Visit note: event-rental firm, reception robots

The customer hires out greeters to trade fairs, hotels and clinics. Their present units are single-sided, so half the guests queue behind a back. They want a double-sided reception robot: a figure with arms on two driven wheels, a turning head with a face on each side, and a touch screen front and rear.

They will take 100 a year. Works cost should stay under €7,000 each, and tooling under €40,000 in all.

**Where it goes**
- Indoors and dry, along magnetic tape that they already lay, driving either way among legs and luggage.
- Ramps of 1:12 and door sills of 8 mm. At least 0.5 m/s on the level.
- No more than 750 mm wide or deep and 1.8 m tall. Under 70 kg, because two people load it into a van.

**A working day**
- Eight hours on a 24 V supply, at an average draw of 125 W. Recharge within 14 hours from their existing chargers (29.4 V, 4 A).
- If a charge runs out during a show, hire staff must restore it on the stand with hand tools.
- The head looks at least 70 degrees to each side, and sweeps from one side to the other within 3 seconds.

**Rough handling**
- Guests press hard, also near the edge of a screen. At 30 N nothing that it stands on may leave the floor.
- A guest on either side must be able to stop it. It then halts within 0.2 m and stays put on a ramp, even without power.
- A flat robot must be pushable by one person.
- Trolleys hit the lowest panels most. Those must come off without stripping the rest. A failed wheel drive must be changed on site within an hour.

Processes and suppliers are ours to choose.

# The design

**What the day asks of the chassis**

I expect 53 kg, and I size drives and brakes for 60 kg because estimates grow. A 1:12 ramp then pulls with 60 × 9.81 / 12 = 49 N. A finger pressing with 30 N at a screen's top edge, 1.23 m up, tips with at most 37 Nm. A stop within 0.2 m from 0.6 m/s needs at least 0.9 m/s². These three cases decide the base.

**Six wheels on an uneven floor**

Two driven wheels on a middle axle let the robot turn on the spot and drive equally well both ways. For support I weigh two casters on the centre line against four at the corners. With two, sideways stability would rest on the drive springs, so I take four, at ±160 and ±190 mm.

Rigid drive wheels would fail at the foot of a ramp. The casters bridge it, and the axle hangs 380 / 4 / 12 = 8 mm short of the floor. So the casters carry the body, and each drive slides on two upright rods with 10 mm of travel each way. Four springs press with 43 N each. With about 9 kg of drives, that puts some 260 N on the tyres.

At 53 kg the casters keep 520 − 260 = 260 N. Their contact comes within 190 − 18 = 172 mm of the axle, so they lift at 45 Nm (57 Nm at 60 kg), against 37 Nm from the finger. A base at the full 750 mm would gain 47 mm of stance, but take up more room among guests. I drew 656 mm, which proves too little on a ramp.

**Driving, holding and being pushed**

The ramp needs 49 N × 0.1 m / 2 = 2.5 Nm at each wheel. A 60 W motor with a 50:1 gearhead gives 0.191 × 50 = 9.5 Nm, or 8 Nm after losses, and 60 rpm on a 200 mm wheel is 0.63 m/s. The spare torque is for sills. The two gearmotors lie end to end with 14 mm between them.

Hung on the gearhead's shaft alone, the wheel would load it with a long overhang. A 20 × 42 × 12 mm bearing in the milled carrier therefore holds the hub 11 mm from the tyre's middle.

Spring-applied brakes give 0.08 × 50 = 4 Nm a wheel, 80 N together. That holds the ramp's 49 N and stops 60 kg in 0.15 m. A latching stop button on each screen opens two contactors in series, which cut the brake coils themselves. A locking knob at the rear pulls both brakes off by cable, so a flat robot can be rolled away.

**A steel spine, so that panels can be cheap**

A load-bearing shell would save a frame, but a cracked panel would then take the robot out of hire. I use a laser-cut 4 mm steel base plate, two 3 mm aluminium decks on hexagon pillars, and a welded column of 40 × 40 × 2 mm steel tube.

The 30 N push bends the column's foot with 30 × 0.84 = 25 Nm. Over a section modulus of 3,470 mm³ that is about 7 MPa. Strength doesn't decide the tube; it gives square faces to weld and a way for the head's cable. Steel brackets bolt each monitor to a short tube from the column, so a press on the picture loads the plastic only where the housing's back is clamped between monitor and bracket.

**Shells for a hundred a year**

Injection moulds for panels this large would overrun the tooling budget; I expect the 690 mm tall skirt alone to do so. Hand-laid glass fibre needs cheap moulds but much labour. Vacuum-formed ABS, 2.8 to 3 mm thick, needs only plugs.

I make front and rear from the same forms. Eight plugs then cover bands, skirts, hatches, torso, head, bezels, screen backs and face panes. Forming asks for draft, so the band and skirt halves curve about an axis 7 mm behind their seam, and the bezels have 3 degrees.

The arms are closed, curved hollows that forming can't make in one piece. They are rotomoulded in HDPE, a front and a rear arm together, and one mould serves both sides. They don't move: joints would add cost and pinch points, and nothing in the brief needs them. Small head pieces are printed in nylon.

**A head with two faces**

A single face would need half a turn and more to serve both sides. With two displays, 80 degrees each way is enough, and the cable can simply twist in the neck's 15 mm bore without a slip ring.

Taking 2.5 kg at a radius of 0.12 m, the inertia is 0.036 kg m². Reaching 60 degrees a second in 0.2 s takes 0.19 Nm. A stepper of 0.3 Nm running torque through a 4:1 belt gives 1.2 Nm. Two bearings about 90 mm apart carry the shaft, and a steel finger meets fixed pins 2 degrees past the range.

**Power that staff can change**

Two packs of 25.9 V and 20 Ah hold 1,036 Wh, or 8.3 hours at 125 W. One large pack would be heavier to lift and would leave the robot dead during a change. Each 3.5 kg pack stands behind a locked hatch and lifts out through the upper deck once its plug and strap are off. Ideal diodes keep current from passing between packs, so either can be changed at any charge.

**Sensing and cables**

Each end has five ultrasonic heads at 95 mm and a laser scanner behind a slot at 261 mm. Two magnetic sensors under the base follow the tape, 20 mm above the floor, one 155 mm ahead of the axle and one as far behind it. The leading one steers; a single sensor would trail the axle by 155 mm in reverse. Looms rise along the column. The screens' leads leave the torso below the short tubes, hang in a slack loop and enter each housing through a slit grommet.

**Building and repairing it**

Casters, rods, electronics and decks go onto the base plate first, then column, boards, packs and neck. The skirts follow, then the drives from the sides, bands, torso, head, screens and arms.

To change a drive, both band halves and the wheel come off, and its leads and brake cable are unhooked. Four screws then free the carrier, and it slides out sideways through an open bay in the base plate while the robot stands on its casters.

**Check against the brief**

- Size: met, at 656 × 642 × 1,608 mm.
- Mass: to be weighed; the estimates run from 53 to about 61 kg, so the wider base, its ballast, any larger packs and the other additions named below must together add less than 9 kg. At 61 kg a ramp pulls with 50 N, and the brakes hold 80 N.
- Speed: met by calculation, 0.63 m/s.
- Ramp: met by calculation. Each wheel needs 2.5 of its 8 Nm and 8 of its 10 mm of travel; at that droop the tyres still carry about 190 N, to pull with 49 N. Ramps are taken at half speed.
- Sills: to be tested. From rest, two casters need about 150 to 160 N to mount 8 mm; the motors give 160 N rated, and the tyres may grip with no more. Sills must be taken rolling.
- Eight hours at 125 W: to be tested. The spare is only 4% and will go as the cells age, so this stays open: larger packs must be fitted, or the customer must say whether a pack change may fill the gap.
- Recharge: 40 Ah / 4 A = 10 hours plus the taper; to be tested. An adapter lead goes with each robot. Its three-pole plug suits the socket and links the third pole to minus, which keeps the robot from driving off; its other end takes the plug of the customer's charger, whose type they have yet to name.
- Pack change with hand tools: met, given charged spare packs and the hatch key. A pack 220 mm wide passes an opening of about 310 mm, and a hex key undoes its strap.
- Head: 80 degrees each way, met. A 140 degree sweep takes about 2.5 s by calculation.
- 30 N on a screen: met by calculation on a level floor, 37 against 45 Nm at the top edge. Missed on a 1:12 ramp, where a press downhill meets another 53 × 9.81 / 12 × 0.51 = 22 Nm from the robot's own weight, so hire staff must not yet park it there among guests. The casters must stand further out under a wider base, with ballast low on its plate: 750 mm alone gives 260 × 0.219 = 57 against 59 Nm. Both are to be worked out, and cost droop travel, braking distance and mass, and make sills harder to mount. At 61 kg the ramp's pull and the press come to 61 × 9.81 / 12 + 30 = 80 N, all that the brakes hold, so these must be sized anew with the ballast.
- Stopping: 0.15 m on the level, or 0.1 m down a ramp at half speed, plus switching time; to be tested. With the centre of mass about 0.51 m up, a brake stop tips with 41 Nm, close to the 45 Nm of a light robot. Gear losses add to the braking and may make it 80 × 9.5 / 8 × 0.51 = 48 Nm, which lifts two casters of a light robot, so the new base has to be sized for this as well.
- Holding on a ramp: met by calculation, 80 against 49 N.
- Pushing it flat: possible; the effort is to be tested.
- Tape and obstacles, both ways: to be tested. Scanners and ultrasonic heads look both ways, and a tape sensor leads the axle either way.
- Low panels: met, once their leads are unplugged and, at the rear, the brake cables are unhooked. Their screws are reached from below, with 65 mm under the plate, so they need a right-angle driver.
- Drive change within an hour: to be tested.
- Cost and tooling: not costed. Formed shells, shared plugs, fixed arms and laser-cut sheet serve them, but both sums must be worked out from quotes before release, against €7,000 and €40,000.

Weak spots I accept: a steady push of about 45 N at the middle of a screen starts to lift two casters of a 53 kg robot. Changing a skirt half means taking off screens, arms and torso first.

**Legs, stairs and lifting casters**

There is no bumper and no drop sensor, so it must stay away from stairs. A contact edge round the bands and drop sensors at both ends must open the stop circuit; their reach has to be worked out from the braking distance. From 0.5 m/s that is 60 × 0.5² / 2 / 80 = 0.09 m, but the edge has at most (750 − 642) / 2 = 54 mm at each end and shares it with the wider base, so the scanners must slow the robot near guests to a speed from which the edge can stop it.

A 30 N sideways shove at the head, 43 Nm, can start to lift casters, which sideways hold only 260 × 0.142 = 37 Nm. The wider, ballasted base must stand that too.

None of these changes is in the model below yet. All of them hold up its release.

design.py (build123d, millimetres) builds the pieces and their assembly, and ends with product, the parts list, where each made piece names the folder of its shop programs. Its other words: bodies: what moves as one, the first standing still; joins: how the copies of a body hold; joints: a tree, each at 0 in the pose drawn; holds_by: the pair that keeps a setting, or hand, or load; stops: copies that meet at the end of a range; couples: gears, screws, belts and cables; rolls: how it runs on the floor; springs: their two ends; cables: drawn only; order: each copy with the way it comes from, and how far; show: about six seconds of the product at work; along: threaded on before the wire is fixed; yearly: how many are made in a year; spec: the ratings, loads, sizes and flows of such a product; drives: what moves each axis. Part 1 of 4:

FILE: design.py
"""Double-sided reception robot: two driven wheels, a turning head with two faces, two touch screens."""

from functools import cache
from math import asin, atan2, copysign, cos, degrees, exp, hypot, pi, radians, sin, sqrt, tan

from build123d import *


WALL, BELL_WALL = 3, 2.8  # formed and rotomoulded shells; skirt, band and apron
SEAM = 0.4  # between two shells
BOND, BED = 0.15, 0.2  # glue line on the tool side of a formed shell, and on its free side
CLEAR = {3: 3.4, 4: 4.5, 5: 5.5, 6: 6.6}  # clearance holes by screw size
TAP_DRILL = {3: 2.5, 4: 3.3, 5: 4.2, 6: 5, 8: 7}  # M8 is fine
UP = (Align.CENTER, Align.CENTER, Align.MIN)
DOWN = (Align.CENTER, Align.CENTER, Align.MAX)
SIDES = (1, -1)
REAR = Rot(0, 0, 180)
BOTH = (Location(), REAR)
FLIP = Rot(180, 0, 0)

# Skirt and base band: one bell, an arc through three (radius, height) points
BELL = ((328, 62), (256, 505), (126, 895))
BELL_SINK = 7  # each half turns about an axis behind the seam, which gives the draft
RIM_Z, BAND_Z, WAIST_Z = 62, 212, 900
SONAR_Z, SONAR_D, SONAR_ANGLES = 95, 16, (-28, -14, 0, 14, 28)
SLOT_Z, SLOT_W, SLOT_H, SLOT_END = 261, 296, 13, 3.5
APRON = ((80, 789), (154, 590), (158, 390), (0, 369)), (22, 40)  # half outline and corner radii
BADGE = ((27, 659), (58, 585), (64, 513), (0, 506)), (12, 20)
APRON_GAP, APRON_MID, APRON_LEAN, BADGE_T = 1.2, 500, 14, 1.5
APRON_SEAM, APRON_SEAM_W, APRON_SEAM_DEPTH = 6, 1.5, 0.6  # a fine groove follows the edge of each hatch
LOCK_X, LOCK_Z, LOCK_D, LOCK_FLATS = 62, 769, 19, 16  # cam lock cut-out, 19 x 16
AIR_Z, AIR_ROWS, AIR_PITCH, AIR_D = 815, 7, (10.5, 8.5), 4  # the triangle of holes over each hatch lets the fans' air out
AIR_HOLES = [(i * AIR_PITCH[0], AIR_Z + j * AIR_PITCH[1]) for j in range(AIR_ROWS) for i in range(j + 1 - AIR_ROWS, AIR_ROWS - j)]
SERVICE_Z, SWITCH_ANGLE, SWITCH_D, CHARGE_ANGLE, CHARGE_D = 140, -7, 20, 7, 16
RELEASE_Z, RELEASE_D, RELEASE_PULL = 190, 16, 8  # a knob in the rear band lifts both brakes by hand

# Torso and head, rows of (height, half width, half depth, fullness, hollow of the breastbone)
TORSO = [(880, 121, 114, 2, 0), (910, 121, 114, 2, 0), (940, 121, 114, 2, 0), (975, 122, 115, 2.1, 0), (1015, 126, 127, 2.4, 0.03),
         (1055, 130, 150, 2.8, 0.09), (1085, 132, 153, 2.9, 0.1), (1120, 136, 134, 2.6, 0.06), (1152, 150, 107, 2.3, 0.01),
         (1180, 156, 85, 2.2, 0), (1205, 151, 66, 2.2, 0), (1218, 130, 58, 2.1, 0), (1223, 90, 55, 2, 0), (1229, 62, 54, 2, 0),
         (1240, 54, 53, 2, 0), (1256, 54, 53, 2, 0), (1272, 54, 53, 2, 0)]
HEAD = [(1240, 65, 64, 2, 0), (1254, 65, 64, 2, 0), (1266, 66, 65, 2, 0), (1272, 73, 79, 2.2, 0), (1279, 85, 99, 2.8, 0), (1294, 99, 117, 3.6, 0),
        (1320, 108, 127, 4.1, 0), (1365, 114, 133, 4.3, 0), (1425, 117, 136, 4.3, 0), (1485, 115, 133, 4.3, 0), (1533, 108, 127, 4.1, 0),
        (1559, 94, 119, 3.6, 0), (1576, 72, 103, 3.1, 0), (1586, 47, 76, 2.6, 0), (1591, 16, 30, 2.2, 0)]
TAPER = 0.0004  # the halves shrink by this share a millimetre from the seam
TORSO_MID, TORSO_TOP, ARMHOLE_X = 1060, 1250, 141
BELT_H, BELT_R = 34, 121.4
TORSO_SCREW_Z, TORSO_SCREW_R, TORSO_SCREW_ANGLE, BELT_HOLE = WAIST_Z + SEAM + BELT_H / 2, 120.7, 40, 9  # the heads lie sunk in the belt, behind the screens
LOOM_WAY = 34  # under each chest tube, wide enough for the screen's plugs
NECK_Z, COLLAR_Z, COLLAR_R = 1263, 1238, 59
FACE_Z, FACE_W, FACE_H, FACE_R, PANE_LAP, PANE_T = 1426, 146, 194, 4, 6, 2
MASK_T, MASK_GAP = 2, 0.5  # a black reveal from the curved pane back to the flat display
SURROUND_W, SURROUND_H, SURROUND_R, SURROUND_B, SURROUND_T = 176, 222, 18, 7, 2
EAR_Z, EAR_WALL = 1426, 2
EAR = [(69, 100), (67, 124), (62, 128), (61, 132), (47, 134), (44, 139), (28, 141), (25, 144), (0, 145)]  # (radius, x)
EAR_RING, EAR_ANGLES, EAR_VENT_D = 54, (-50, 50, 180), 2.5
EAR_SCREWS = [(EAR_RING * sin(radians(a)), EAR_RING * cos(radians(a))) for a in EAR_ANGLES]
EAR_VENTS = [(s * EAR_RING * sin(radians(a)), EAR_RING * cos(radians(a))) for s in SIDES for a in range(66, 170, 7)]
EAR_SEAT_X, TONGUE_W, TONGUE_X = 130, 36, 150
HEADBAND_W, HEADBAND_Z = 50, 1490
HEADBAND = [(143, HEADBAND_Z), (130, 1536), (102, 1576), (57, 1601), (0, 1608)]

# Arms, rows of (y and z of the under edge, y and z of the upper edge, half thickness, fullness)
ARM = [(-7, 1223, 7, 1223, 28, 4), (-19, 1219, 19, 1219, 34, 5), (-33, 1209, 33, 1209, 38, 6), (-44, 1192, 45, 1192, 38, 6),
       (-46, 1172, 49, 1172, 38, 6), (-38, 1140, 55, 1143, 38, 4.5), (-24, 1095, 63, 1105, 38, 3), (-12, 1040, 72, 1052, 38, 2.3),
       (5, 975, 81, 996, 38, 2.1), (19, 918, 87, 968, 38, 2.1), (33, 870, 90, 960, 38, 2.1), (51, 846, 93, 957, 38, 2.1),
       (72, 840, 96, 956, 38, 2.1), (98, 852, 99, 957, 37, 2.1), (126, 884, 104, 961, 36, 2.1), (152, 924, 118, 974, 34, 2.1),
       (171, 960, 135, 992, 30, 2.1), (181, 988, 148, 1007, 28, 2.2), (182, 1012, 154, 1021, 33, 2.5), (177, 1040, 152, 1045, 36, 2.8),
       (171, 1068, 148, 1073, 34, 2.8), (166, 1088, 146, 1092, 27, 2.5), (161, 1097, 149, 1099, 16, 2.2)]
ARM_X, HAND_X, ARM_BEND = 180, 108, (50, 200)  # the forearms lean inward over this span of y
SHOULDER_Z, CAP_D, CAP_H, CAP_HOLE, CAP_BOSS_D, CAP_BOSS_H = 1179, 80, 6, 62, 40, 7.5
PLUG_Y, PLUG_Z, PLUG_HOLE, PLUG_D = 26, 1080, 25, 40
CROTCH, CROTCH_LEAN = 4, 0.00315  # the groove between the arms is blunt, so that the wall runs round it evenly
BOSS_BOLTS = [(18 * sin(radians(a)), 18 * cos(radians(a))) for a in (60, 180, 300)]  # behind the cap
STAY_BOLTS, STAY_HOLE = [(s * PLUG_Y, PLUG_Z - SHOULDER_Z) for s in SIDES], 14  # behind the plugs
ARM_BOLTS = BOSS_BOLTS + STAY_BOLTS
LIMITER_D, LIMITER_L, LIMITER_HOLE = 8.05, 2.5, 8  # pressed in, and shorter than the wall, so that the screws' spring washers clamp it
ARM_PILOT, ARM_PILOT_L, ARM_PILOT_HOLE = 20, 5, 20.5  # the arm hangs on a spigot of the boss

# Screen housings: x across, y up the face, z toward the guest
SCREEN_W, SCREEN_H, BEZEL_D, SCREEN_R, SCREEN_DRAFT = 500, 370, 20, 10, 3
SCREEN_Y, SCREEN_Z, SCREEN_LEAN = -288, 870, 12
SCREEN = Pos(0, SCREEN_Y, SCREEN_Z) * Rot(90 - SCREEN_LEAN, 0, 0)
VIEW_W, VIEW_H, VIEW_Y = 443, 249, 148  # 20 inch, 16:9
STRIP_W, STRIP_H, STRIP_Y, STRIP_DEPTH = 226, 36, 324, WALL + 10
GAUGE_AT, GAUGE, GAUGE_VIEW = (-165, 323), (56, 28), (38, 16)  # the battery gauge's cut-out, and its display
BUTTON_D, BUTTONS = 19, [(142, 328), (185, 328)]  # call button, and the latching stop button
BACK_STEP = ((468, 338, 185), (448, 318, 185), 42)  # foot and top as (width, height, middle), depth
BACK_HUMP = ((292, 198, 163), (264, 162, 157), 70)
BACK_SCREWS = [(s * 238, y) for s in SIDES for y in (30, 185, 340)]
VESA, VESA_Y = 100, 155  # VESA 100
VENTS = [(s * (210 - 11 * i), 38 + 18 * j) for s in SIDES for j, count in enumerate((9, 9, 5, 5)) for i in range(count)] + [(s * 201, 121) for s in SIDES]
SPEAKER_X, SPEAKER_Y, VENT_D = 175, 157, 4
GRILLES = [(s * SPEAKER_X + r * cos(2 * pi * k / n), SPEAKER_Y + r * sin(2 * pi * k / n)) for s in SIDES for r, n in ((0, 1), (7, 6), (14, 12)) for k in range(n)]
LEAD_WAY, LEAD_WAY_DEPTH = (60, 16), 54  # a slot in the hump's underside passes the leads with their plugs, in line with the monitor's sockets
LEADS = {"video": (-21, 6), "loom": (-2, 9), "speakers": (10, 4), "USB": (21, 5)}  # each lead's place along the slot, and its diameter
CAMERA_W, CAMERA_H, CAMERA_D, CAMERA_AHEAD, CAMERA_LENSES = 156, 32, 32, 22, (-38, 10, 34)
CAMERA_LAMP, CAMERA_VENTS, CAMERA_SEAM = (-25, 11), (58, 62, 66), 14  # a pilot lamp, slots for the microphones, and the joint of its two shells
FOOT_W, FOOT_H, FOOT_D, FOOT_R, FOOT_SCREW_X, FOOT_SCREW_Z = 70, 16, 20, 3, 22, -12
CAMERA_WAY = (18, 9)  # passes a USB-A plug


# Sculpted bodies

def eased(rows, count, sizes):
    """Rows at even steps, on curves through the given ones that never overshoot; the first sizes columns are lengths."""
    steps = [sqrt(sum((v - u) ** 2 for u, v in zip(a[:sizes], b[:sizes]))) ** 0.7 for a, b in zip(rows, rows[1:])]
    rates = [[(v - u) / h for u, v in zip(a, b)] for a, b, h in zip(rows, rows[1:], steps)]
    slopes = [rates[0], *([2 * p * q / (p + q) if p * q > 0 else 0 for p, q in zip(a, b)] for a, b in zip(rates, rates[1:])), rates[-1]]
    out = []
    for i in range(count):
        s, k = i * sum(steps) / (count - 1), 0
        while k < len(steps) - 1 and s > steps[k]:
            s, k = s - steps[k], k + 1
        t, h = s / steps[k], steps[k]
        out.append([(1 + 2 * t) * (1 - t) ** 2 * a + t * (1 - t) ** 2 * h * p + t * t * (3 - 2 * t) * b + t * t * (t - 1) * h * q
                    for a, b, p, q in zip(rows[k], rows[k + 1], slopes[k], slopes[k + 1])])
    return out


def oval(turn, n):
    """A point of the unit oval: fullness 2 is a circle, 6 nearly a square."""
    r = (abs(cos(turn)) ** n + abs(sin(turn)) ** n) ** (-1 / n)
    return r * cos(turn), r * sin(turn)


def inset(rings, depth, closed):
    """The rings moved into the body by depth, square to its skin; the two end rings stay flat."""
    out, m, hand = [], len(rings[0]), -1 if closed else 1
    for i, ring in enumerate(rings):
        below, above = rings[max(i - 1, 0)], rings[min(i + 1, len(rings) - 1)]
        near = [((k - 1) % m, (k + 1) % m) if closed else (max(k - 1, 0), min(k + 1, m - 1)) for k in range(m)]
        moved = [ring[k] + (ring[b] - ring[a]).cross(above[k] - below[k]).normalized() * depth * hand for k, (a, b) in enumerate(near)]
        if i in (0, len(rings) - 1):
            normal = (ring[m // 3] - ring[0]).cross(ring[2 * m // 3] - ring[0]).normalized()
            inward = (sum(above, Vector()) - sum(below, Vector())).dot(normal) * (1 if i == 0 else -1)
            level = ring[0].dot(normal) + depth * copysign(1, inward)
            moved = [p + normal * (level - p.dot(normal)) for p in moved]
        out.append(moved)
    return out


def half_body(rows, mid, depth, count):
    """The front half of a body, depth inside its skin; it runs on past the seam."""
    rings = []
    for z, a, b, n, hollow in eased(rows, count, 3):
        arch = [Vector(a * u, -b * v * (1 - hollow * exp(-(u * a / 45) ** 2)), z) for u, v in (oval(k * pi / 24, n) for k in range(25))]
        rings.append([Vector(a, 12, z), *arch, Vector(-a, 12, z)])
    wires = []
    for ring in inset(rings, depth, False):
        points = [Vector(p.X * (1 + TAPER * p.Y), p.Y, mid + (p.Z - mid) * (1 + TAPER * p.Y)) for p in ring]
        wires.append(Wire([Edge.make_spline(points, parameters=list(range(len(points)))), Edge.make_line(points[-1], points[0])]))
    return Solid.make_loft(wires)


@cache
def torso_body(depth=0):
    return half_body(TORSO, TORSO_MID, depth, 44)


@cache
def head_body(depth=0):
    return half_body(HEAD, EAR_Z, depth, 48)


def arm_middle(y):
    """The x of the arm's middle surface, which is the parting of its mould."""
    t = min(max((abs(y) - ARM_BEND[0]) / (ARM_BEND[1] - ARM_BEND[0]), 0), 1)
    return ARM_X + (HAND_X - ARM_X) * t * t * (3 - 2 * t)


@cache
def arm_body(depth=0):
    """Both arms of one side, which grow together at the shoulder."""
    rings = []
    for y0, z0, y1, z1, half, n in eased(ARM, 56, 5):
        flat = [(y0 + (y1 - y0) * (1 + v) / 2, z0 + (z1 - z0) * (1 + v) / 2, -half * u) for u, v in (oval(k * pi / 16, n) for k in range(4, 36))]
        rings.append([Vector(arm_middle(y) + x, y, z) for y, z, x in flat])
    wires = [Wire([Edge.make_spline(ring, periodic=True, parameters=list(range(33)))]) for ring in inset(rings, depth, True)]
    groove = Plane((0, CROTCH / 2, ARM[0][1]), x_dir=(1, 0, 0), z_dir=(0, 1, depth * CROTCH_LEAN))
    with BuildPart() as arms:
        add(Solid.make_loft(wires))
        split(bisect_by=groove)
        extrude(arms.faces().filter_by(groove)[0], amount=2 * CROTCH, dir=(0, -1, 0))
        split(bisect_by=Plane.XZ, keep=Keep.BOTTOM)
        mirror(about=Plane.XZ)
    return arms.part


def bell_radius(z, depth=0):
    arc = Edge.make_three_point_arc(*BELL)
    return arc.arc_center.X + sqrt((arc.radius - depth) ** 2 - (z - arc.arc_center.Y) ** 2)


def bell_slope(z):
    return degrees(atan2(bell_radius(z - 1) - bell_radius(z + 1), 2))


def on_bell(angle, z, depth=0):
    """A plane on the front half of the bell: z points out of it, y up along it."""
    return Plane(Pos(0, BELL_SINK, z) * Rot(0, 0, angle) * Pos(0, -bell_radius(z, depth), 0) * Rot(90 - bell_slope(z), 0, 0))


def bell_seat(x, z):
    return on_bell(degrees(atan2(x, sqrt(bell_radius(z) ** 2 - x ** 2))), z)


def bell_body(z0, z1, depth=0):
    """The front half of the bell between two heights, depth inside its skin."""
    wires = []
    for z in (z0 + (z1 - z0) * k / 8 for k in range(9)):
        r = bell_radius(z, depth)
        arc = Edge.make_three_point_arc((r, BELL_SINK, z), (0, BELL_SINK - r, z), (-r, BELL_SINK, z))
        wires.append(Wire([arc, Edge.make_line(arc @ 1, arc @ 0)]))
    return Solid.make_loft(wires)


def bell_shell(z0, z1, depth=0, wall=BELL_WALL):
    with BuildPart() as shell:
        add(bell_body(z0, z1, depth))
        split(bisect_by=Plane.XZ.offset(SEAM / 2))
        add(bell_body(z0 - 1, z1 + 1, depth + wall), mode=Mode.SUBTRACT)
    return shell.part


def shield(shape, grow=0):
    """The outline of apron or badge, seen from the front."""
    (top, flank, heel, foot), (top_r, heel_r) = shape
    other = lambda p: (-p[0], p[1])
    with BuildSketch() as outline:
        with BuildLine():
            Line(other(top), top)
            ThreePointArc(top, flank, heel)
            ThreePointArc(heel, foot, other(heel))
            ThreePointArc(other(heel), other(flank), other(top))
        make_face()
        fillet(outline.vertices().group_by(Axis.Y)[-1], top_r)
        fillet(outline.vertices().group_by(Axis.Y)[0], heel_r)
        if grow:
            offset(amount=grow)
    return outline.sketch


def scanner_slot():
    """A lens that tapers to round ends."""
    half = SLOT_W / 2
    with BuildSketch() as slot:
        with BuildLine():
            lips = [ThreePointArc((-half, SLOT_Z + s * SLOT_END / 2), (0, SLOT_Z + s * SLOT_H / 2), (half, SLOT_Z + s * SLOT_END / 2)) for s in SIDES]
            TangentArc(lips[0] @ 1, lips[1] @ 1, tangent=lips[0] % 1)
            TangentArc(lips[0] @ 0, lips[1] @ 0, tangent=-(lips[0] % 0))
        make_face()
    return slot.sketch


def air_holes():
    with BuildSketch() as holes:
        with Locations(*AIR_HOLES):
            Circle(AIR_D / 2)
    return holes.sketch


def lock_hole():
    """The flats keep the barrel from turning."""
    with BuildSketch() as hole:
        Circle(LOCK_D / 2)
        Rectangle(LOCK_FLATS + 0.2, 2 * LOCK_D, mode=Mode.INTERSECT)
    return hole.sketch


def rounded_window(w, h, y, r=3, x=0):
    with BuildSketch() as window:
        with Locations((x, y)):
            RectangleRounded(w, h, r)
    return window.sketch


def through_front(outline, mode):
    """Cuts or trims the piece being built by an outline seen from the front."""
    extrude(Plane.XZ * outline, amount=400, dir=(0, -1, 0), mode=mode)


def drill(planes, d, depth=8):
    """Holes square to a shell, reaching depth to either side of each plane."""
    with Locations(*[p.location for p in planes]):
        Cylinder(d / 2, 2 * depth, mode=Mode.SUBTRACT)


# Skirt

SONARS = [on_bell(a, SONAR_Z) for a in SONAR_ANGLES]
SWITCH_SEAT, CHARGE_SEAT, RELEASE_SEAT = on_bell(SWITCH_ANGLE, SERVICE_Z), on_bell(CHARGE_ANGLE, SERVICE_Z), on_bell(0, RELEASE_Z)
LOCKS = [bell_seat(s * LOCK_X, LOCK_Z) for s in SIDES]


def make_front_band():
    with BuildPart() as band:
        add(bell_shell(RIM_Z, BAND_Z - SEAM))
        drill(SONARS, SONAR_D)
    return band.part


def make_rear_band():
    with BuildPart() as band:
        add(make_front_band())
        drill([SWITCH_SEAT], SWITCH_D)
        drill([CHARGE_SEAT], CHARGE_D)
        drill([RELEASE_SEAT], RELEASE_D)
    return band.part


def make_skirt():
    with BuildPart() as skirt:
        add(bell_shell(BAND_Z, WAIST_Z))
        through_front(shield(APRON, APRON_GAP), Mode.SUBTRACT)
        through_front(scanner_slot(), Mode.SUBTRACT)
        through_front(air_holes(), Mode.SUBTRACT)
    return skirt.part


HATCH = Plane(Pos(0, 0, APRON_MID) * Rot(90 - APRON_LEAN, 0, 0))  # the apron is formed and trimmed lying on this plane


def onto_hatch(point):
    """A point of the front view, carried to the middle of the skirt's wall and seen square to the apron."""
    y = BELL_SINK - sqrt(bell_radius(point.Y, BELL_WALL / 2) ** 2 - point.X ** 2)
    seen = HATCH.to_local_coords(Vector(point.X, y, point.Y))
    return seen.X, seen.Y


def apron_outline():
    edges = shield(APRON).edges()
    with BuildSketch() as outline:
        with BuildLine():
            for edge in edges:
                arcs = 1 + int(edge.length / 110)
                for k in range(arcs):
                    ThreePointArc(*[onto_hatch(edge @ ((k + t) / arcs)) for t in (0, 0.5, 1)])
        make_face()
    return outline.sketch


def on_hatch(shape):
    return shape.transform_shape(HATCH.forward_transform)


APRON_LOCKS = [Plane(HATCH.location.inverse() * lock.location) for lock in LOCKS]


def apron_seam():
    with BuildPart() as groove:
        extrude(offset(apron_outline(), -APRON_SEAM, mode=Mode.PRIVATE), amount=400, dir=(0, 0, 1))
        extrude(offset(apron_outline(), -APRON_SEAM - APRON_SEAM_W, mode=Mode.PRIVATE), amount=400, dir=(0, 0, 1), mode=Mode.SUBTRACT)
        add(on_hatch(bell_shell(BAND_Z, WAIST_Z, -1, 1 + APRON_SEAM_DEPTH)), mode=Mode.INTERSECT)
    return groove.part


def make_apron():
    with BuildPart() as apron:
        add(on_hatch(bell_shell(BAND_Z, WAIST_Z)))
        extrude(apron_outline(), amount=400, dir=(0, 0, 1), mode=Mode.INTERSECT)
        add(apron_seam(), mode=Mode.SUBTRACT)
        for lock in APRON_LOCKS:
            extrude(lock * lock_hole(), amount=8, both=True, mode=Mode.SUBTRACT)
    return apron.part


def make_badge():
    with BuildPart() as badge:
        add(bell_shell(BAND_Z, WAIST_Z, -BADGE_T - BED, BADGE_T))
        through_front(shield(BADGE), Mode.INTERSECT)
    return badge.part


# Torso, arms and head

def front_of_seam(half_width, z0, z1):
    with Locations((0, -SEAM / 2, z0)):
        Box(2 * half_width, 200, z1 - z0, align=(Align.CENTER, Align.MAX, Align.MIN), mode=Mode.INTERSECT)


def chest_hole():
    return rounded_window(TUBE + 4, TUBE + 4 + LOOM_WAY, CHEST_Z - LOOM_WAY / 2, 5)


def stay_holes():
    return [Plane((s * (TORSO[5][1] - 1), -PLUG_Y, PLUG_Z), z_dir=(s, 0, 0)) for s in SIDES]


def on_waist(r, z):
    """Planes at the front half's two screws, r from its axis: z points outward, y up."""
    return [Plane(Pos(0, BELL_SINK, z) * Rot(0, 0, s * TORSO_SCREW_ANGLE) * Pos(0, -r, 0) * Rot(90, 0, 0)) for s in SIDES]


TORSO_HOLES = on_waist(TORSO_SCREW_R, TORSO_SCREW_Z)


def make_torso():
    with BuildPart() as torso:
        add(torso_body())
        front_of_seam(ARMHOLE_X, WAIST_Z + SEAM, TORSO_TOP)
        add(torso_body(WALL), mode=Mode.SUBTRACT)
        through_front(chest_hole(), Mode.SUBTRACT)
        drill(stay_holes(), STAY_HOLE)
        drill(TORSO_HOLES, CLEAR[4])
    return torso.part


BELT_ANGLE = 2 * degrees(atan2(sqrt(BELT_R ** 2 - (BELL_SINK + SEAM) ** 2), BELL_SINK + SEAM))
BELT_HOLES = [BELT_ANGLE / 2 + s * TORSO_SCREW_ANGLE for s in SIDES]


def make_waist_belt():
    with BuildPart() as belt:
        with BuildSketch(Plane.XZ):
            with Locations((BELT_R, 0)):
                Rectangle(WALL, BELT_H, align=Align.MIN)
        revolve(axis=Axis.Z, revolution_arc=BELT_ANGLE)
        drill([Plane(Rot(0, 0, a) * across(BELT_R, 0, BELT_H / 2).location) for a in BELT_HOLES], BELT_HOLE)
    return belt.part


# The collar rings both torso halves, and its web centres them on the neck housing; slid up into the head, it lets them go
HOUSING_D, HOUSING_TOP = 56, 1260
COLLAR_BORE, COLLAR_LIP, COLLAR_TOP, COLLAR_LEDGE, COLLAR_PILOT, COLLAR_SCREW_Z = 54.8, 50, 1269, TORSO_TOP + 0.1, HOUSING_D / 2 + 0.1, 1255
COLLAR = [(COLLAR_BORE, COLLAR_Z), (COLLAR_R, COLLAR_Z), (COLLAR_R, COLLAR_TOP), (COLLAR_LIP, COLLAR_TOP), (COLLAR_LIP, HOUSING_TOP), (COLLAR_PILOT, HOUSING_TOP),
          (COLLAR_PILOT, COLLAR_LEDGE + 1), (COLLAR_PILOT + 1, COLLAR_LEDGE), (COLLAR_BORE, COLLAR_LEDGE)]
COLLAR_SCREW = Plane((0, COLLAR_R, COLLAR_SCREW_Z - COLLAR_Z), z_dir=(0, 1, 0))


def turned(profile):
    """A piece from its half section, as (radius, z) corners."""
    with BuildPart() as piece:
        with BuildSketch(Plane.XZ):
            Polygon(*profile, align=None)
        revolve(axis=Axis.Z)
    return piece.part


def make_collar():
    with BuildPart() as collar:
        add(turned([(r, z - COLLAR_Z) for r, z in COLLAR]))
        drill([COLLAR_SCREW], 5, COLLAR_R)
    return collar.part


def across(x, y, z):
    """A plane that faces the robot's left."""
    return Plane((x, y, z), x_dir=(0, 1, 0), z_dir=(1, 0, 0))


ARM_HALF = max(row[4] for row in ARM)
ARM_IN, ARM_OUT = ARM_X - ARM_HALF, ARM_X + ARM_HALF
CAP_SEAT = across(ARM_OUT, 0, SHOULDER_Z)
CAP_RECESS, LEAD_IN_AT, LEAD_IN_L, LEAD_IN_ANGLE, LEAD_IN_R = 4, 0.8, 2.2, 20, 0.5  # lead-in for the cap's O-ring to ISO 3601-2


def lead_in(below):
    """A (radius, z) point on the cone that leads the cap's O-ring into its bore."""
    return CAP_HOLE / 2 + (LEAD_IN_AT + LEAD_IN_L - below) * tan(radians(LEAD_IN_ANGLE)), -below


def cap_recess(depth=0):
    """The moulded recess under the cap, grown by depth. Its flank is the lead-in, and the bore goes through its floor."""
    with BuildPart() as recess:
        with BuildSketch(Plane.XZ) as section:
            Polygon((0, -CAP_RECESS), lead_in(CAP_RECESS), lead_in(LEAD_IN_AT), (CAP_D / 2, LEAD_IN_AT), (0, LEAD_IN_AT), align=None)
            if depth:
                offset(amount=depth)
                split(bisect_by=Plane.YZ)
            else:
                fillet(section.vertices().sort_by_distance(lead_in(LEAD_IN_AT))[0], LEAD_IN_R)
        revolve(axis=Axis.Z)
    return recess.part


def arm_skin(depth=0):
    """The arms as they leave the mould, depth inside their skin."""
    with BuildPart() as skin:
        add(arm_body(depth))
        add(CAP_SEAT * cap_recess(depth), mode=Mode.SUBTRACT)
    return skin.part


def make_arms():
    with BuildPart() as arms:
        add(arm_skin())
        add(arm_skin(WALL), mode=Mode.SUBTRACT)
        drill([CAP_SEAT], CAP_HOLE)
        # the edge between lead-in and bore is rounded with a scraper
        fillet(arms.faces().filter_by(GeomType.CYLINDER).edges().sort_by(Axis.X)[-1], LEAD_IN_R)
        drill([across(ARM_OUT, s * PLUG_Y, PLUG_Z) for s in SIDES], PLUG_HOLE)
        drill([across(ARM_IN, y, SHOULDER_Z + z) for y, z in ARM_BOLTS], LIMITER_HOLE)
        drill([across(ARM_IN, 0, SHOULDER_Z)], ARM_PILOT_HOLE)
    return arms.part


# A soft O-ring, squeezed by a fifth, holds the cap in the arm's wall, behind the lead-in
CAP_EDGE, CAP_SPIGOT, SPIGOT_R, RING_BORE, RING_CORD, GROOVE_AT, GROOVE_W = 2, 10, CAP_HOLE / 2 - 0.2, 58, 2.5, 3, 3.4
GROOVE_END = GROOVE_AT + GROOVE_W
CAP_UNDERSIDE = [(SPIGOT_R - 1, -CAP_SPIGOT), (SPIGOT_R, 1 - CAP_SPIGOT), (SPIGOT_R, -GROOVE_END), (RING_BORE / 2, -GROOVE_END), (RING_BORE / 2, -GROOVE_AT),
                 (SPIGOT_R, -GROOVE_AT), (SPIGOT_R, 0), (CAP_D / 2, 0)]
CAP_DOME_R = ((CAP_D / 2) ** 2 + (CAP_H - CAP_EDGE) ** 2) / (2 * (CAP_H - CAP_EDGE))
CAP_BOSS = [(0, CAP_BOSS_H), (CAP_BOSS_D / 2 - 2, CAP_BOSS_H), (CAP_BOSS_D / 2, CAP_H - CAP_DOME_R + sqrt(CAP_DOME_R ** 2 - (CAP_BOSS_D / 2) ** 2))]


def make_shoulder_cap():
    with BuildPart() as cap:
        with BuildSketch(Plane.XZ):
            with BuildLine():
                Polyline(*CAP_BOSS[::-1], (0, -CAP_SPIGOT), *CAP_UNDERSIDE, (CAP_D / 2, CAP_EDGE))
                RadiusArc(CAP_BOSS[-1], (CAP_D / 2, CAP_EDGE), CAP_DOME_R)
            make_face()
        revolve(axis=Axis.Z)
    return cap.part


def face_window():
    return rounded_window(FACE_W, FACE_H, FACE_Z, FACE_R)


EAR_HOLES = [across(s * 112, y, EAR_Z + z) for s in SIDES for y, z in EAR_SCREWS if y < 1]


def make_head_half():
    with BuildPart() as head:
        add(head_body())
        front_of_seam(200, NECK_Z, 1700)
        add(head_body(WALL), mode=Mode.SUBTRACT)
        through_front(face_window(), Mode.SUBTRACT)
        drill(EAR_HOLES, 4, 10)
    return head.part


def make_face_pane():
    with BuildPart() as pane:
        add(head_body(WALL + BOND))
        with Locations((0, -80, FACE_Z)):
            Box(FACE_W + 2 * PANE_LAP, 80, FACE_H + 2 * PANE_LAP, align=(Align.CENTER, Align.MAX, Align.CENTER), mode=Mode.INTERSECT)
        add(head_body(WALL + BOND + PANE_T), mode=Mode.SUBTRACT)
    return pane.part


def make_face_mask():
    with BuildPart() as mask:
        with BuildSketch(Plane.XZ.offset(DISPLAY_Y + DISPLAY[2] + MASK_GAP)):
            with Locations((0, FACE_Z)):
                RectangleRounded(FACE_W + 2 * MASK_T, FACE_H + 2 * MASK_T, FACE_R + MASK_T)
                RectangleRounded(FACE_W, FACE_H, FACE_R, mode=Mode.SUBTRACT)
        extrude(amount=40)
        add(head_body(WALL + PANE_T + 2 * BOND), mode=Mode.INTERSECT)
    return mask.part


def make_face_surround():
    with BuildPart() as surround:
        with BuildSketch(Plane.XZ.offset(70)):
            with Locations((0, FACE_Z)):
                RectangleRounded(SURROUND_W, SURROUND_H, SURROUND_R)
                RectangleRounded(SURROUND_W - 2 * SURROUND_B, SURROUND_H - 2 * SURROUND_B, SURROUND_R - SURROUND_B, mode=Mode.SUBTRACT)
        extrude(amount=80)
        add(head_body(-BED - SURROUND_T), mode=Mode.INTERSECT)
        add(head_body(-BED), mode=Mode.SUBTRACT)
    return surround.part


@cache
def whole_head(depth):
    with BuildPart() as head:
        add(head_body(depth))
        split(bisect_by=Plane.XZ)
        mirror(about=Plane.XZ)
    return head.part


def arch(depth, foot):
    """The headband's body, depth inside its skin."""
    with BuildPart() as body:
        with BuildSketch(Plane.XZ):
            with BuildLine():
                half = [(x * (1 - depth / HEADBAND[0][0]), HEADBAND_Z + (z - HEADBAND_Z) * (1 - depth / (HEADBAND[-1][1] - HEADBAND_Z))) for x, z in HEADBAND]
                bow = Spline(*half, *[(-x, z) for x, z in half[-2::-1]])
                Line(bow @ 1, bow @ 0)
            make_face()
        extrude(amount=HEADBAND_W / 2 - depth, both=True)
        fillet(body.edges().filter_by(GeomType.BSPLINE), 7 - depth)
        split(bisect_by=Plane.XY.offset(foot))
    return body.part


def make_headband():
    with BuildPart() as band:
        add(arch(0, HEADBAND_Z + SEAM))
        add(arch(EAR_WALL, HEADBAND_Z + 0.1), mode=Mode.SUBTRACT)
        add(whole_head(-BED), mode=Mode.SUBTRACT)
    return band.part


def ear_tongue():
    top, tip = HEADBAND_Z - 1, EAR_Z - TONGUE_W / 2
    with BuildPart() as tongue:
        with BuildSketch(Plane.XZ):
            with BuildLine():
                bow = ThreePointArc((HEADBAND[0][0] - 0.5, top), (TONGUE_X - 1, EAR_Z + 25), (TONGUE_X - 1, tip - 1))
                Polyline(bow @ 1, (126, tip - 1), (126, top), bow @ 0)
            make_face()
        extrude(amount=TONGUE_W, both=True)
        with BuildSketch(across(120, 0, top)):
            SlotOverall(2 * (top - tip), TONGUE_W, rotation=90)
        extrude(amount=40, mode=Mode.INTERSECT)
    return tongue.part


def ear_hollow():
    with BuildPart() as hollow:
        add(across(0, 0, EAR_Z) * turned([(0, 90), (EAR[0][0] - EAR_WALL, 90), *[(max(r - EAR_WALL, 0), x - EAR_WALL) for r, x in EAR[1:]]]))
        split(bisect_by=Plane.XY.offset(HEADBAND_Z - EAR_WALL), keep=Keep.BOTTOM)
    return hollow.part


def make_ear_cup():
    axis = across(0, 0, EAR_Z)
    with BuildPart() as ear:
        add(axis * turned([(0, EAR[0][1]), *EAR]))
        # the block that takes the headband's end, and the tongue that runs down from it
        with BuildSketch(Plane.XY.offset(HEADBAND_Z)):
            with Locations(((EAR[0][1] + HEADBAND[0][0]) / 2, 0)):
                RectangleRounded(HEADBAND[0][0] - EAR[0][1], HEADBAND_W, 7)
        extrude(amount=-12)
        add(ear_tongue())
        split(bisect_by=Plane.XY.offset(HEADBAND_Z), keep=Keep.BOTTOM)
        add(ear_hollow(), mode=Mode.SUBTRACT)
        with Locations(*[across(EAR_SEAT_X, y, EAR_Z + z).location for y, z in EAR_SCREWS]):
            Cylinder(5.5, 30, align=DOWN)
            Cylinder(2, 40, align=DOWN, mode=Mode.SUBTRACT)
            Cylinder(3.75, 10, align=UP, mode=Mode.SUBTRACT)
        drill([across(EAR[3][1], y, EAR_Z + z) for y, z in EAR_VENTS], EAR_VENT_D, 5)
        add(whole_head(-BED), mode=Mode.SUBTRACT)
    return ear.part


# Screen housings

def bezel_body(depth, reach=BEZEL_D):
    """The bezel's outer form, depth inside its skin, from its face back to reach."""
    grow = (reach - BEZEL_D) * tan(radians(SCREEN_DRAFT)) - depth
    with BuildPart() as body:
        with BuildSketch(Plane.XY.offset(-reach)):
            with Locations((0, SCREEN_H / 2)):
                RectangleRounded(SCREEN_W + 2 * grow, SCREEN_H + 2 * grow, SCREEN_R + grow)
        extrude(amount=reach - depth, taper=SCREEN_DRAFT)
        fillet(body.edges().group_by(Axis.Z)[-1], 6 - depth)
    return body.part


def bezel_windows():
    return [rounded_window(VIEW_W, VIEW_H, VIEW_Y), rounded_window(STRIP_W, STRIP_H, STRIP_Y), rounded_window(*GAUGE, GAUGE_AT[1], x=GAUGE_AT[0])]


BEZEL_TOP = Pos(0, SCREEN_H, -BEZEL_D) * Rot(SCREEN_DRAFT - 90, 0, 0) * Pos(0, -BEZEL_D - FOOT_SCREW_Z, 0)  # the top wall, z out of it
FOOT_HOLES = [Plane(BEZEL_TOP * Pos(s * FOOT_SCREW_X, 0)) for s in SIDES]


CAMERA_NOTCH_Y, CAMERA_NOTCH_Z = SCREEN_H - WALL / 2, FOOT_SCREW_Z + CAMERA_WAY[1] / 2


def camera_notch():
    """Open to the rim, under the camera's foot."""
    return rounded_window(CAMERA_WAY[0], 14, CAMERA_NOTCH_Y)


def make_rear_bezel():
    with BuildPart() as bezel:
        add(bezel_body(0))
        add(bezel_body(WALL, BEZEL_D + 1), mode=Mode.SUBTRACT)
        for window in bezel_windows():
            extrude(window, amount=-WALL, mode=Mode.SUBTRACT)
        with Locations(*BUTTONS):
            Hole(BUTTON_D / 2, WALL)
    return bezel.part


def make_front_bezel():
    with BuildPart() as bezel:
        add(make_rear_bezel())
        drill(FOOT_HOLES, CLEAR[3], 4)
        extrude(Plane.XY.offset(CAMERA_NOTCH_Z) * camera_notch(), amount=-BEZEL_D, mode=Mode.SUBTRACT)
    return bezel.part


def mound(step, foot_depth, grow):
    """One drafted step of the screen's back, grown outward from the forming tool."""
    (w0, h0, y0), (w1, h1, y1), top_depth = step
    rise = top_depth - foot_depth
    edges = []
    for a, b, way in ((w0 / 2, w1 / 2, 1), (y0 + h0 / 2, y1 + h1 / 2, 1), (y0 - h0 / 2, y1 - h1 / 2, -1)):
        lean = (b - a) / rise
        edges.append([a + lean * (d - foot_depth) + way * (grow - WALL) * hypot(1, lean) for d in (foot_depth - WALL - 1, top_depth + grow - WALL)])
    with BuildPart() as body:
        for k, d in enumerate((foot_depth - WALL - 1, top_depth + grow - WALL)):
            with BuildSketch(Plane.XY.offset(-d)):
                with Locations((0, (edges[1][k] + edges[2][k]) / 2)):
                    Rectangle(2 * edges[0][k], edges[1][k] - edges[2][k])
        loft(ruled=True)
        fillet(body.edges() - body.edges().group_by(Axis.Z)[-1], 3 + grow)
    return body.part


def back_outline():
    return rounded_window(SCREEN_W - 2 * WALL - 1, SCREEN_H - 2 * WALL - 1, SCREEN_H / 2, SCREEN_R - WALL)


def back_body(grow):
    with BuildPart() as body:
        add(mound(BACK_STEP, BEZEL_D, grow))
        add(mound(BACK_HUMP, BACK_STEP[2], grow))
    return body.part


VESA_HOLES = [(i * VESA / 2, VESA_Y + j * VESA / 2) for i in SIDES for j in SIDES]
HUMP_FOOT, HUMP_TOP = [middle - height / 2 for _, height, middle in BACK_HUMP[:2]]
HUMP_LEAN = (HUMP_TOP - HUMP_FOOT) / (BACK_HUMP[2] - BACK_STEP[2])
LEAD_SEAT = Plane((0, HUMP_FOOT + HUMP_LEAN * (LEAD_WAY_DEPTH - BACK_STEP[2]), -LEAD_WAY_DEPTH), x_dir=(1, 0, 0), z_dir=(0, -1, -HUMP_LEAN))


def lead_way(grow=0):
    with BuildSketch() as way:
        SlotOverall(LEAD_WAY[0] + 2 * grow, LEAD_WAY[1] + 2 * grow)
    return way.sketch


def make_screen_back():
    with BuildPart() as back:
        extrude(Plane.XY.offset(WALL - BEZEL_D) * back_outline(), amount=-WALL)
        add(back_body(WALL))
        split(bisect_by=Plane.XY.offset(WALL - BEZEL_D), keep=Keep.BOTTOM)
        add(back_body(0), mode=Mode.SUBTRACT)
        for spots, d in ((BACK_SCREWS, CLEAR[3]), (VESA_HOLES, CLEAR[4]), (VENTS + GRILLES, VENT_D)):
            with Locations(*spots):
                Hole(d / 2, BACK_HUMP[2] + 1)
        extrude(LEAD_SEAT * lead_way(), amount=WALL + 1, both=True, mode=Mode.SUBTRACT)
    return back.part


def camera_way():
    with BuildSketch() as way:
        SlotOverall(*CAMERA_WAY)
    return way.sketch


def make_camera_foot():
    with BuildPart() as foot:
        with BuildSketch():
            RectangleRounded(FOOT_W, FOOT_D, FOOT_R)
        extrude(amount=FOOT_H)
        with Locations(*[(s * FOOT_SCREW_X, 0) for s in SIDES]):
            Hole(CLEAR[3] / 2, FOOT_H + 1)
        extrude(camera_way(), amount=FOOT_H, mode=Mode.SUBTRACT)
    return foot.part


def depth_camera():
    with BuildPart() as camera:
        with BuildSketch(Plane.XZ.offset(CAMERA_AHEAD)):
            with Locations((0, CAMERA_H / 2)):
                RectangleRounded(CAMERA_W, CAMERA_H, 14)
        extrude(amount=-CAMERA_D)
        fillet(camera.edges().group_by(Axis.Y)[0] + camera.edges().group_by(Axis.Y)[-1], 4)
        drill([Plane((x, -CAMERA_AHEAD, CAMERA_H / 2), z_dir=(0, 1, 0)) for x in CAMERA_LENSES], 14, 3)
        drill([Plane((s * FOOT_SCREW_X, 0, 0)) for s in SIDES], 3, 8)
        with BuildSketch(Plane.XZ.offset(CAMERA_AHEAD)):
            with Locations(CAMERA_LAMP):
                Circle(1.5)
            with Locations(*[(s * x, CAMERA_H / 2) for s in SIDES for x in CAMERA_VENTS]):
                SlotOverall(12, 1.5, rotation=90)
        extrude(amount=-1.5, mode=Mode.SUBTRACT)
        with BuildSketch(Plane.XZ.offset(CAMERA_AHEAD - CAMERA_SEAM)):
            with Locations((0, CAMERA_H / 2)):
                Rectangle(CAMERA_W + 2, CAMERA_H + 2)
                RectangleRounded(CAMERA_W - 1, CAMERA_H - 1, 13.5, mode=Mode.SUBTRACT)
        extrude(amount=-0.6, mode=Mode.SUBTRACT)
    return camera.part


def camera_lens():
    with BuildPart() as lens:
        Cylinder(7, 2.5, align=UP)
    return lens.part


# Chassis
BASE_Z, BASE_T, BASE_R = 65, 4, 312
BASE_TOP = BASE_Z + BASE_T
DECK_T, LOWER_Z, LOWER_R, UPPER_Z, UPPER_R = 3, 216, 296, 385, 235
LOWER_TOP, UPPER_TOP = LOWER_Z + DECK_T, UPPER_Z + DECK_T
PILLAR_FLATS, PILLAR_THREAD, PILLAR_X, PILLAR_Y = 14, 16, 135, 105
RISER_X, RISER_Y, GROMMET_D = 75, 60, 60
FAN_X, FAN, FAN_T, FAN_PITCH, GUARD_T = 190, 60, 15, 50, 1.5
# A pack stands under each hatch: with its strap off, it lifts through the upper deck and comes out
BATTERY, BATTERY_Y, BATTERY_PLAY, STRAP_W, STRAP_T, STRAP_HOLE = (220, 56, 200), 159, 0.5, 25, 1.5, 124
FOAM_L, FOAM_T, FOAM_GAP = 140, 3, 2  # the pad under each strap, free and squeezed
STOP_T, STOP_LEG, STOP_W, STOP_HOLE = 2, 25, 254, 120
BATTERY_Z = LOWER_TOP + STOP_T
STRAP_Z = BATTERY_Z + BATTERY[2] + FOAM_GAP
SET = 3  # slots give this much adjustment
CLINCH_D = 5.4  # M4 clinch nuts
SCANNER_Y, SCANNER_PITCH = -230, 50
BLOCK, BLOCK_L, BLOCK_HOLE, BLOCK_PILOT = 20, 32, 21, 3.3
TORSO_BLOCK, TORSO_BLOCK_R = (16, 26, 5), 117.3
# Tabs along the seams are bonded to each half in turn and lap the other, so that neither edge can pass its fellow
SEAM_TAB, SEAM_TAB_L = [(-16, 0), (SEAM, 0), (12, -2.8), (12, -5), (-16, -5)], 30
SKIRT_TAB_Z, BAND_TAB_Z = (300, 410, 520, 630, 740, 840), (120, 175)
TORSO_TABS = [(995, 120.6, 5.3, -6), (1035, 124.9, 3.5, -5.8)]  # height, half width inside, and the wall's turn and lean there
# Cased units on the base plate: size, and the places of their middles
UNITS = {"Wheel driver": ((96, 60, 28), [(62, -105), (-62, -105)]), "Converter 12 V": ((96, 60, 28), [(-62, 100)]), "Converter 5 V": ((96, 60, 28), [(62, 100)]),
         "Contactor": ((50, 45, 57), [(-47, 158), (47, 158)]), "Charge diode": ((50, 40, 20), [(55, 205)]), "Braking chopper": ((50, 40, 30), [(-55, 205)]),
         "Sonar hub": ((80, 36, 20), [(0, -250), (0, 250)])}
UNIT_EAR, UNIT_EAR_T = 6, 2
PACK_DIODE, PACK_DIODE_AT = (50, 40, 20), (-178, 75)  # on the upper deck, which cools it

# Casters and track sensor
CASTER_X, CASTER_Y, CASTER_D, CASTER_TRAIL = 160, 190, 63, 18
CASTER_H, CASTER_PLATE, CASTER_T, CASTER_PITCH, CASTER_RACE, CASTER_WAY = 85, (64, 94), 2, (45, 74), 46, 72  # each swivel stands up through the base plate, on spacers
CASTER_R, CASTER_SPACER_L = CASTER_D / 2, CASTER_H - CASTER_T - BASE_TOP
TRACK_Y, TRACK_Z, TRACK, TRACK_T, TRACK_HOLES, TRACK_PANEL = -155, 40, (112, 80, 20), 2, (75, 15), (96, 13)
LEAD_D = 16  # grommet holes for one cable

# Wheel drive: x along the robot, y up from the axle, z outward from the gearhead's face
WHEEL_R, WHEEL_W, TRACK_WIDTH, GEARHEAD_X = 100, 40, 460, 179
DRIVES = [side * across(GEARHEAD_X, 0, WHEEL_R).location for side in BOTH]
WHEEL_MID = TRACK_WIDTH / 2 - GEARHEAD_X
# With the band and a wheel off, four screws free its carrier from the guide blocks, and the drive slides out sideways through the open bay of the base plate
BAY = [(51, 44, 4), (111, 92, 4), (200, 2 * WHEEL_R + 6, 15)]  # where it begins, its width and its corners: under motor, gearhead and wheel
CARRIER_W, CARRIER_T, CARRIER_LOW, CARRIER_HIGH, CARRIER_R = 120, 12, -12, 66, 4
BELLY_W, BELLY_LOW, BELLY_R, AXLE_BOSS_D, AXLE_BOSS_Z = 84, -30, 11, 54, 51
GEARHEAD, GEARHEAD_Y, GEARHEAD_PCD, GEARHEAD_PILOT, SHAFT_D, SHAFT_L = 80, 15, 94, 36, 10, 32  # 80 mm gearhead
BRAKE_D, LEVER_Z, LEVER_L, LEVER_T, CABLE_STOP_Z = 56, -138, 52, 3, -118  # the brake's hand release, and the lug for its Bowden cable
# The hub's reamed bore, H7, fits the gearhead's shaft and takes the key's reaction. An outboard bearing, 11 from the tyre's middle, carries the wheel:
# of its 130 N, 65 N reach the shaft.
WHEEL_BEARING, SEAT_Z = (20, 42, 12), 34  # 6004
CLIP_D, CLIP_T, CLIP_GROOVE = 19, 1.2, 1.3  # DIN 471, 20 x 1.2
BORE_CLIP_D, BORE_CLIP_T, BORE_CLIP_GROOVE = 44.5, 1.75, 1.85  # DIN 472, 42 x 1.75
SEAT_GRIP, END_FLOAT = 0.02, 0.3  # N7; a second bearing stands clear of its shaft's shoulder
GUIDE_D, GUIDE_Y, GUIDE_PLAY, GUIDE_SPIGOT, GUIDE_SPIGOT_L = 12, 66, 0.09, 10, 2.5  # each end sits in a reamed hole
BUSH_D, BUSH_L, BUSH_FLANGE, BUSH_FLANGE_T = 16, 20, 20, 2
DROOP, BUMP, DROOP_WASHER_T = 10, 10, 2  # the foot of a 1:12 ramp takes 8 of the droop, a step of 10 under two casters 6
GUIDE_BLOCK_T, GUIDE_BLOCK_IN, GUIDE_BLOCK_OUT, GUIDE_BLOCK_R = 26, 23, 12, 2  # its thickness, and its sides from the rod
GUIDE_BLOCK_LOW = BASE_TOP + DROOP_WASHER_T + DROOP + BUSH_FLANGE_T - WHEEL_R
GUIDE_BLOCK_L, GUIDE_BLOCK_MID = CARRIER_HIGH - GUIDE_BLOCK_LOW, (CARRIER_HIGH + GUIDE_BLOCK_LOW) / 2
CARRIER_BOLT_X, CARRIER_BOLT_PITCH, CARRIER_THREAD, CARRIER_DOWEL_L, DOWEL_PLAY = 50, 56, 16, 16, 0.05  # two screws and a dowel in each block
GUIDE_X = GEARHEAD_X - GUIDE_BLOCK_T / 2

SPRING_D, SPRING_WIRE, SPRING_COILS, SPRING_FREE = 18, 1.8, 11, 67  # 43 N each as fitted, 21 N at full droop: 45% of the weight is on the tyres, the rest on the casters
SPRING_L = LOWER_Z - WHEEL_R - CARRIER_HIGH - BUSH_FLANGE_T
BUFFER_X, BUFFER_L = GEARHEAD_X + CARRIER_T / 2, LOWER_Z - WHEEL_R - CARRIER_HIGH - BUMP
HUB_NOSE, HUB_NECK_D, HUB_D, HUB_FACE, HUB_T, HUB_PCD, HUB_PILOT, HUB_WELL, WEB_T = 4, 25, 60, 60, 8, 46, 30, 14, 6
KEY, KEY_L, KEY_FLOOR, KEYWAY = 3, 20, 3.2, 6.4  # DIN 6885

# Column
TUBE, TUBE_WALL, TUBE_R, LOOM_D = 40, 2, 4, 24
SLEEVE_D, SLEEVE_WALL, SLEEVE_HOLE = 8, 1, 8.1  # the bolts clamp on sleeves that are welded through the tubes
FOOT_T, FOOT_LENGTH, FOOT_HALF, FOOT_LIP = 3, 300, 126, 28
COLUMN_Z, BEAM_Z, BEAM_X, ENTRY_Z = UPPER_TOP + FOOT_T, 1100, 117, 770
GUSSET_L, GUSSET_H = 95, 75
PANEL_Z, PANEL_W, PANEL_H, PANEL_T, PANEL_BOLT = 595, 200, 236, 2, 105
STANDOFF_D, STANDOFF_BODY, STANDOFF_L = 4.2, 6, 10  # shank, and the body that the board rests on
WAIST_R, WAIST_T = 119.5, 3
CHEST_Z, CHEST_END = 1007, 176
CHEST_BOLTS = [(-166, CHEST_Z + 11), (-149, CHEST_Z - 11)]
BRACKET_T, BRACKET_H, BRACKET_FOOT, BRACKET_CHEEK = 2.5, 120, 62, 46
END_T, END_W, END_EAR_D, END_HOLE, BOSS_D, BOSS_BORE = 5, 54, 18, 20, 52, 14
BOSS_L = ARM_IN - BEAM_X - END_T

# Neck
NECK_PLATE_Z, NECK_PLATE_T, NECK_PLATE_L, NECK_PLATE_W = 1160, 4, 228, 104
LEDGE, NECK_BOLT_X, NECK_BOLT_Y, DOWEL_D, DOWEL_L = (22, 96), 105, 40, 5, 10  # the plate lies on two ledges, welded level in the frame's jig
HOUSING_Z = NECK_PLATE_Z + NECK_PLATE_T
HOUSING_H, HOUSING_PILOT, HOUSING_BORE, HOUSING_FLANGE, HOUSING_FLANGE_T, HOUSING_PCD = HOUSING_TOP - HOUSING_Z, 54, 42, 76, 4, 66
NECK_BEARING, TOP_BEARING = (25, 47, 12), (30, 47, 9)  # 6005 and 6906
NECK_SHAFT_Z, HEAD_FRAME_Z, NECK_SHAFT_D, NECK_BORE, NECK_FLANGE, NECK_FLANGE_T, NECK_PCD = 1137, 1312, 32, 15, 46, 8, 37
STEPPER_X, STEPPER, STEPPER_L, STEPPER_PITCH, STEPPER_SLACK = 63.1, 42, 40, 31, 2  # NEMA 17; centres for a belt of 232
BELT_PITCH, BIG_TEETH, SMALL_TEETH, BELT_Z, BELT_W, BELT_T = 2, 80, 20, 1140, 6, 1.4  # GT2
HEAD_TURN, STOP_R, PIN_D, PIN_L, PIN_GRIP, HOME_X = 80, 40, 8, 10, 0.02, -47
CAM_T, CAM_D, CAM_FINGER, CAM_REACH, NECK_FLATS, SPACER_T = 4, 42, 16, 52, 21, 1
CAM_Z, BIG_SET_Z, SMALL_SET_Z, STEPPER_FLAT = NECK_PLATE_Z - SPACER_T - CAM_T, 11.5, 12, 2
STOP_ANGLE = HEAD_TURN + 2 + degrees(asin((CAM_FINGER + PIN_D) / 2 / STOP_R))  # the finger meets a pin 2 degrees past the range
FRAME_T, FRAME_X, FRAME_W, FRAME_H, FACE_T = 3, 92, 64, 165, 2
DISPLAY, DISPLAY_Y, DISPLAY_VESA = (165, 210, 10), 96, 75  # 9.7 inch, VESA 75; its corners come within 2 of the shell
FACE_BRACKET_H, FACE_BRACKET_END, PAD_T, PAD_PITCH, POST_D, POST_PILOT = 96, 8, 3, (40, 70), 11, 2.8

# Boards
BOARD, BOARD_T, BOARD_Y, BOARD_PITCH, BOARD_PROP, BOARD_HOLE_D = (170, 100), 1.6, 46, (160, 90), (13, 34.5), 3.2
PLUGS = {"12 V": (-62, -39), "5 V": (-38, -41), "computer": (-77, -20), "battery": (-16, -42), "amplifier": (4, -42), "coil": (20, -42), "release": (34, -42), "bus": (48, -42),
         "left fan": (-78, -2), "right fan": (78, 0), "USB": (-73, 20), "faces": (-58, 42), "front screen": (-28, 41), "rear screen": (-2, 41), "home": (24, 42), "stepper": (48, 42)}
PC, PC_HOLES = 170, [(-78.65, 74.84), (78.83, 51.98), (-78.65, -80.1), (78.83, -80.1)]  # Mini-ITX
AMPLIFIER, AMPLIFIER_AT, AMPLIFIER_PITCH = (90, 50), (-50, -55), (82, 42)
FUSE_BLOCK, FUSE_BLOCK_AT = (60, 80, 40), (50, -58)  # it faces the rear hatch
TAB_W, TAB_H, KEEPER_UP = 22, 30, 30
LOCK_L, LOCK_SQUARE, LOCK_CAM_T, LOCK_REACH, LOCK_GRIP = 12, 7, 2, 32, 6.7  # the cam is bent to set its grip
BEZEL_BLOCK, BEZEL_PILOT = (10, 20, BEZEL_D - 2 * WALL), 2.3


def grid(x, y, at=(0, 0)):
    """The four corners of a rectangle x by y."""
    return [(at[0] + i * x / 2, at[1] + j * y / 2) for i in SIDES for j in SIDES]


def ring(pcd, at=(0, 0)):
    """Four holes on the diagonals of a pitch circle."""
    return grid(pcd / sqrt(2), pcd / sqrt(2), at)


def punch(spots, d):
    """Round holes in the sketch being drawn."""
    with Locations(*spots):
        Circle(d / 2, mode=Mode.SUBTRACT)


def windows(spots, w, h, r=8):
    with Locations(*spots):
        RectangleRounded(w, h, r, mode=Mode.SUBTRACT)


def slots(spots, d, z0, z1):
    """Slots along x, for what is set at assembly."""
    with BuildSketch(Plane.XY.offset(z0)) as outline:
        with Locations(*spots):
            SlotCenterToCenter(SET, d)
    extrude(outline.sketch, amount=z1 - z0, mode=Mode.SUBTRACT)


def bore(spots, d, z0, z1):
    """Upright holes from z0 to z1 in the piece being built."""
    with Locations(*[(x, y, z0) for x, y in spots]):
        Cylinder(d / 2, z1 - z0, align=UP, mode=Mode.SUBTRACT)


def disc(d, z0, z1, at=(0, 0)):
    with Locations((*at, z0)):
        Cylinder(d / 2, z1 - z0, align=UP)


def slab(w, h, z0, z1, at=(0, 0), r=0, mode=Mode.ADD):
    with BuildSketch(Plane.XY.offset(z0)) as outline:
        with Locations(at):
            RectangleRounded(w, h, r) if r else Rectangle(w, h)
    extrude(outline.sketch, amount=z1 - z0, mode=mode)


def folded(path, width, t):
    """Sheet bent along a middle line in XZ, with an inside radius of one thickness."""
    with BuildPart() as sheet:
        with BuildSketch(Plane.XZ):
            with BuildLine():
                FilletPolyline(*path, radius=1.5 * t)
            trace(line_width=t)
        extrude(amount=width / 2, both=True)
    return sheet.part


def channel(half, leg, t):
    return [(-half, leg), (-half, t / 2), (half, t / 2), (half, leg)]


def hat(half, rise, brim, t):
    return [(-brim, t / 2 + rise), *channel(half, t / 2 + rise, t), (brim, t / 2 + rise)]


def flat(places):
    return [(at.position.X, at.position.Y) for at in places]


# Blocks that are bonded into the shells

def block_places(z, angles):
    reach = sqrt(bell_radius(z, BELL_WALL) ** 2 - (BLOCK / 2) ** 2) - 0.05
    return [half * Pos(0, BELL_SINK, z) * Rot(0, 0, s * a - 90) * Pos(reach, 0) for half in BOTH for a in angles for s in SIDES]


BAND_BLOCK_Z, SKIRT_BLOCK_Z, WAIST_BLOCK_Z = BASE_TOP + BLOCK / 2, LOWER_TOP + BLOCK / 2, WAIST_Z - WAIST_T - BLOCK / 2
BAND_BLOCKS, SKIRT_BLOCKS, WAIST_BLOCKS = block_places(BAND_BLOCK_Z, (45, 64)), block_places(SKIRT_BLOCK_Z, (22, 75)), block_places(WAIST_BLOCK_Z, (64,))
BAND_HOLES, SKIRT_HOLES, WAIST_HOLES = [flat(at * Pos(-BLOCK_HOLE, 0) for at in blocks) for blocks in (BAND_BLOCKS, SKIRT_BLOCKS, WAIST_BLOCKS)]


def shell_block(z):
    lean = BLOCK / 2 * tan(radians(bell_slope(z)))
    with BuildPart() as block:
        with BuildSketch(Plane.XZ):
            Polygon((-BLOCK_L, -BLOCK / 2), (lean, -BLOCK / 2), (-lean, BLOCK / 2), (-BLOCK_L, BLOCK / 2), align=None)
        extrude(amount=BLOCK / 2, both=True)
        bore([(-BLOCK_HOLE, 0)], BLOCK_PILOT, -BLOCK, BLOCK)
    return block.part


def make_band_block():
    return shell_block(BAND_BLOCK_Z)


def make_skirt_block():
    return shell_block(SKIRT_BLOCK_Z)


def make_waist_block():
    return shell_block(WAIST_BLOCK_Z)


def make_seam_tab():
    with BuildPart() as tab:
        with BuildSketch(Plane.XZ):
            Polygon(*SEAM_TAB[::-1], align=None)
        extrude(amount=SEAM_TAB_L / 2, both=True)
    return tab.part


def along_seams(rows):
    """Tabs in the front half, left and right in turn: x points across the seam, z into the wall."""
    places = []
    for k, (z, x, turn, lean) in enumerate(rows):
        s, turn, lean = SIDES[k % 2], radians(turn), radians(lean)
        places.append(Plane((s * x, -SEAM / 2, z), x_dir=(s * sin(turn), cos(turn), 0), z_dir=(s * cos(turn), -sin(turn), tan(lean))).location)
    return places


def bell_tab(z):
    r, edge = bell_radius(z, BELL_WALL), BELL_SINK + SEAM / 2
    return z, sqrt(r ** 2 - edge ** 2) - BOND, degrees(asin((edge - SEAM_TAB[0][0] / 2) / r)), bell_slope(z)


def make_hatch_tab():
    with BuildPart() as tab:
        slab(TAB_W, TAB_H, 0, WALL, r=3)
    return tab.part


def behind_bell(x, z):
    sag = (TAB_W / 2) ** 2 / 2 / bell_radius(z, BELL_WALL)
    return bell_seat(x, z).location * Pos(0, 0, -BELL_WALL - WALL - sag - 0.05)


APRON_FLANK = Edge.make_three_point_arc(*APRON[0][:3])
KEEPERS = [lock.from_local_coords((0, KEEPER_UP)) for lock in LOCKS]  # the upper stops, which the lock cams turn behind
HATCH_STOPS = [behind_bell(s * (APRON_FLANK @ t).X, (APRON_FLANK @ t).Y) for t in (0.25, 0.8) for s in SIDES] + [behind_bell(p.X, p.Z) for p in KEEPERS]
HATCH_HOOKS = [behind_bell(s * 55, APRON[0][3][1] + 7) for s in SIDES]
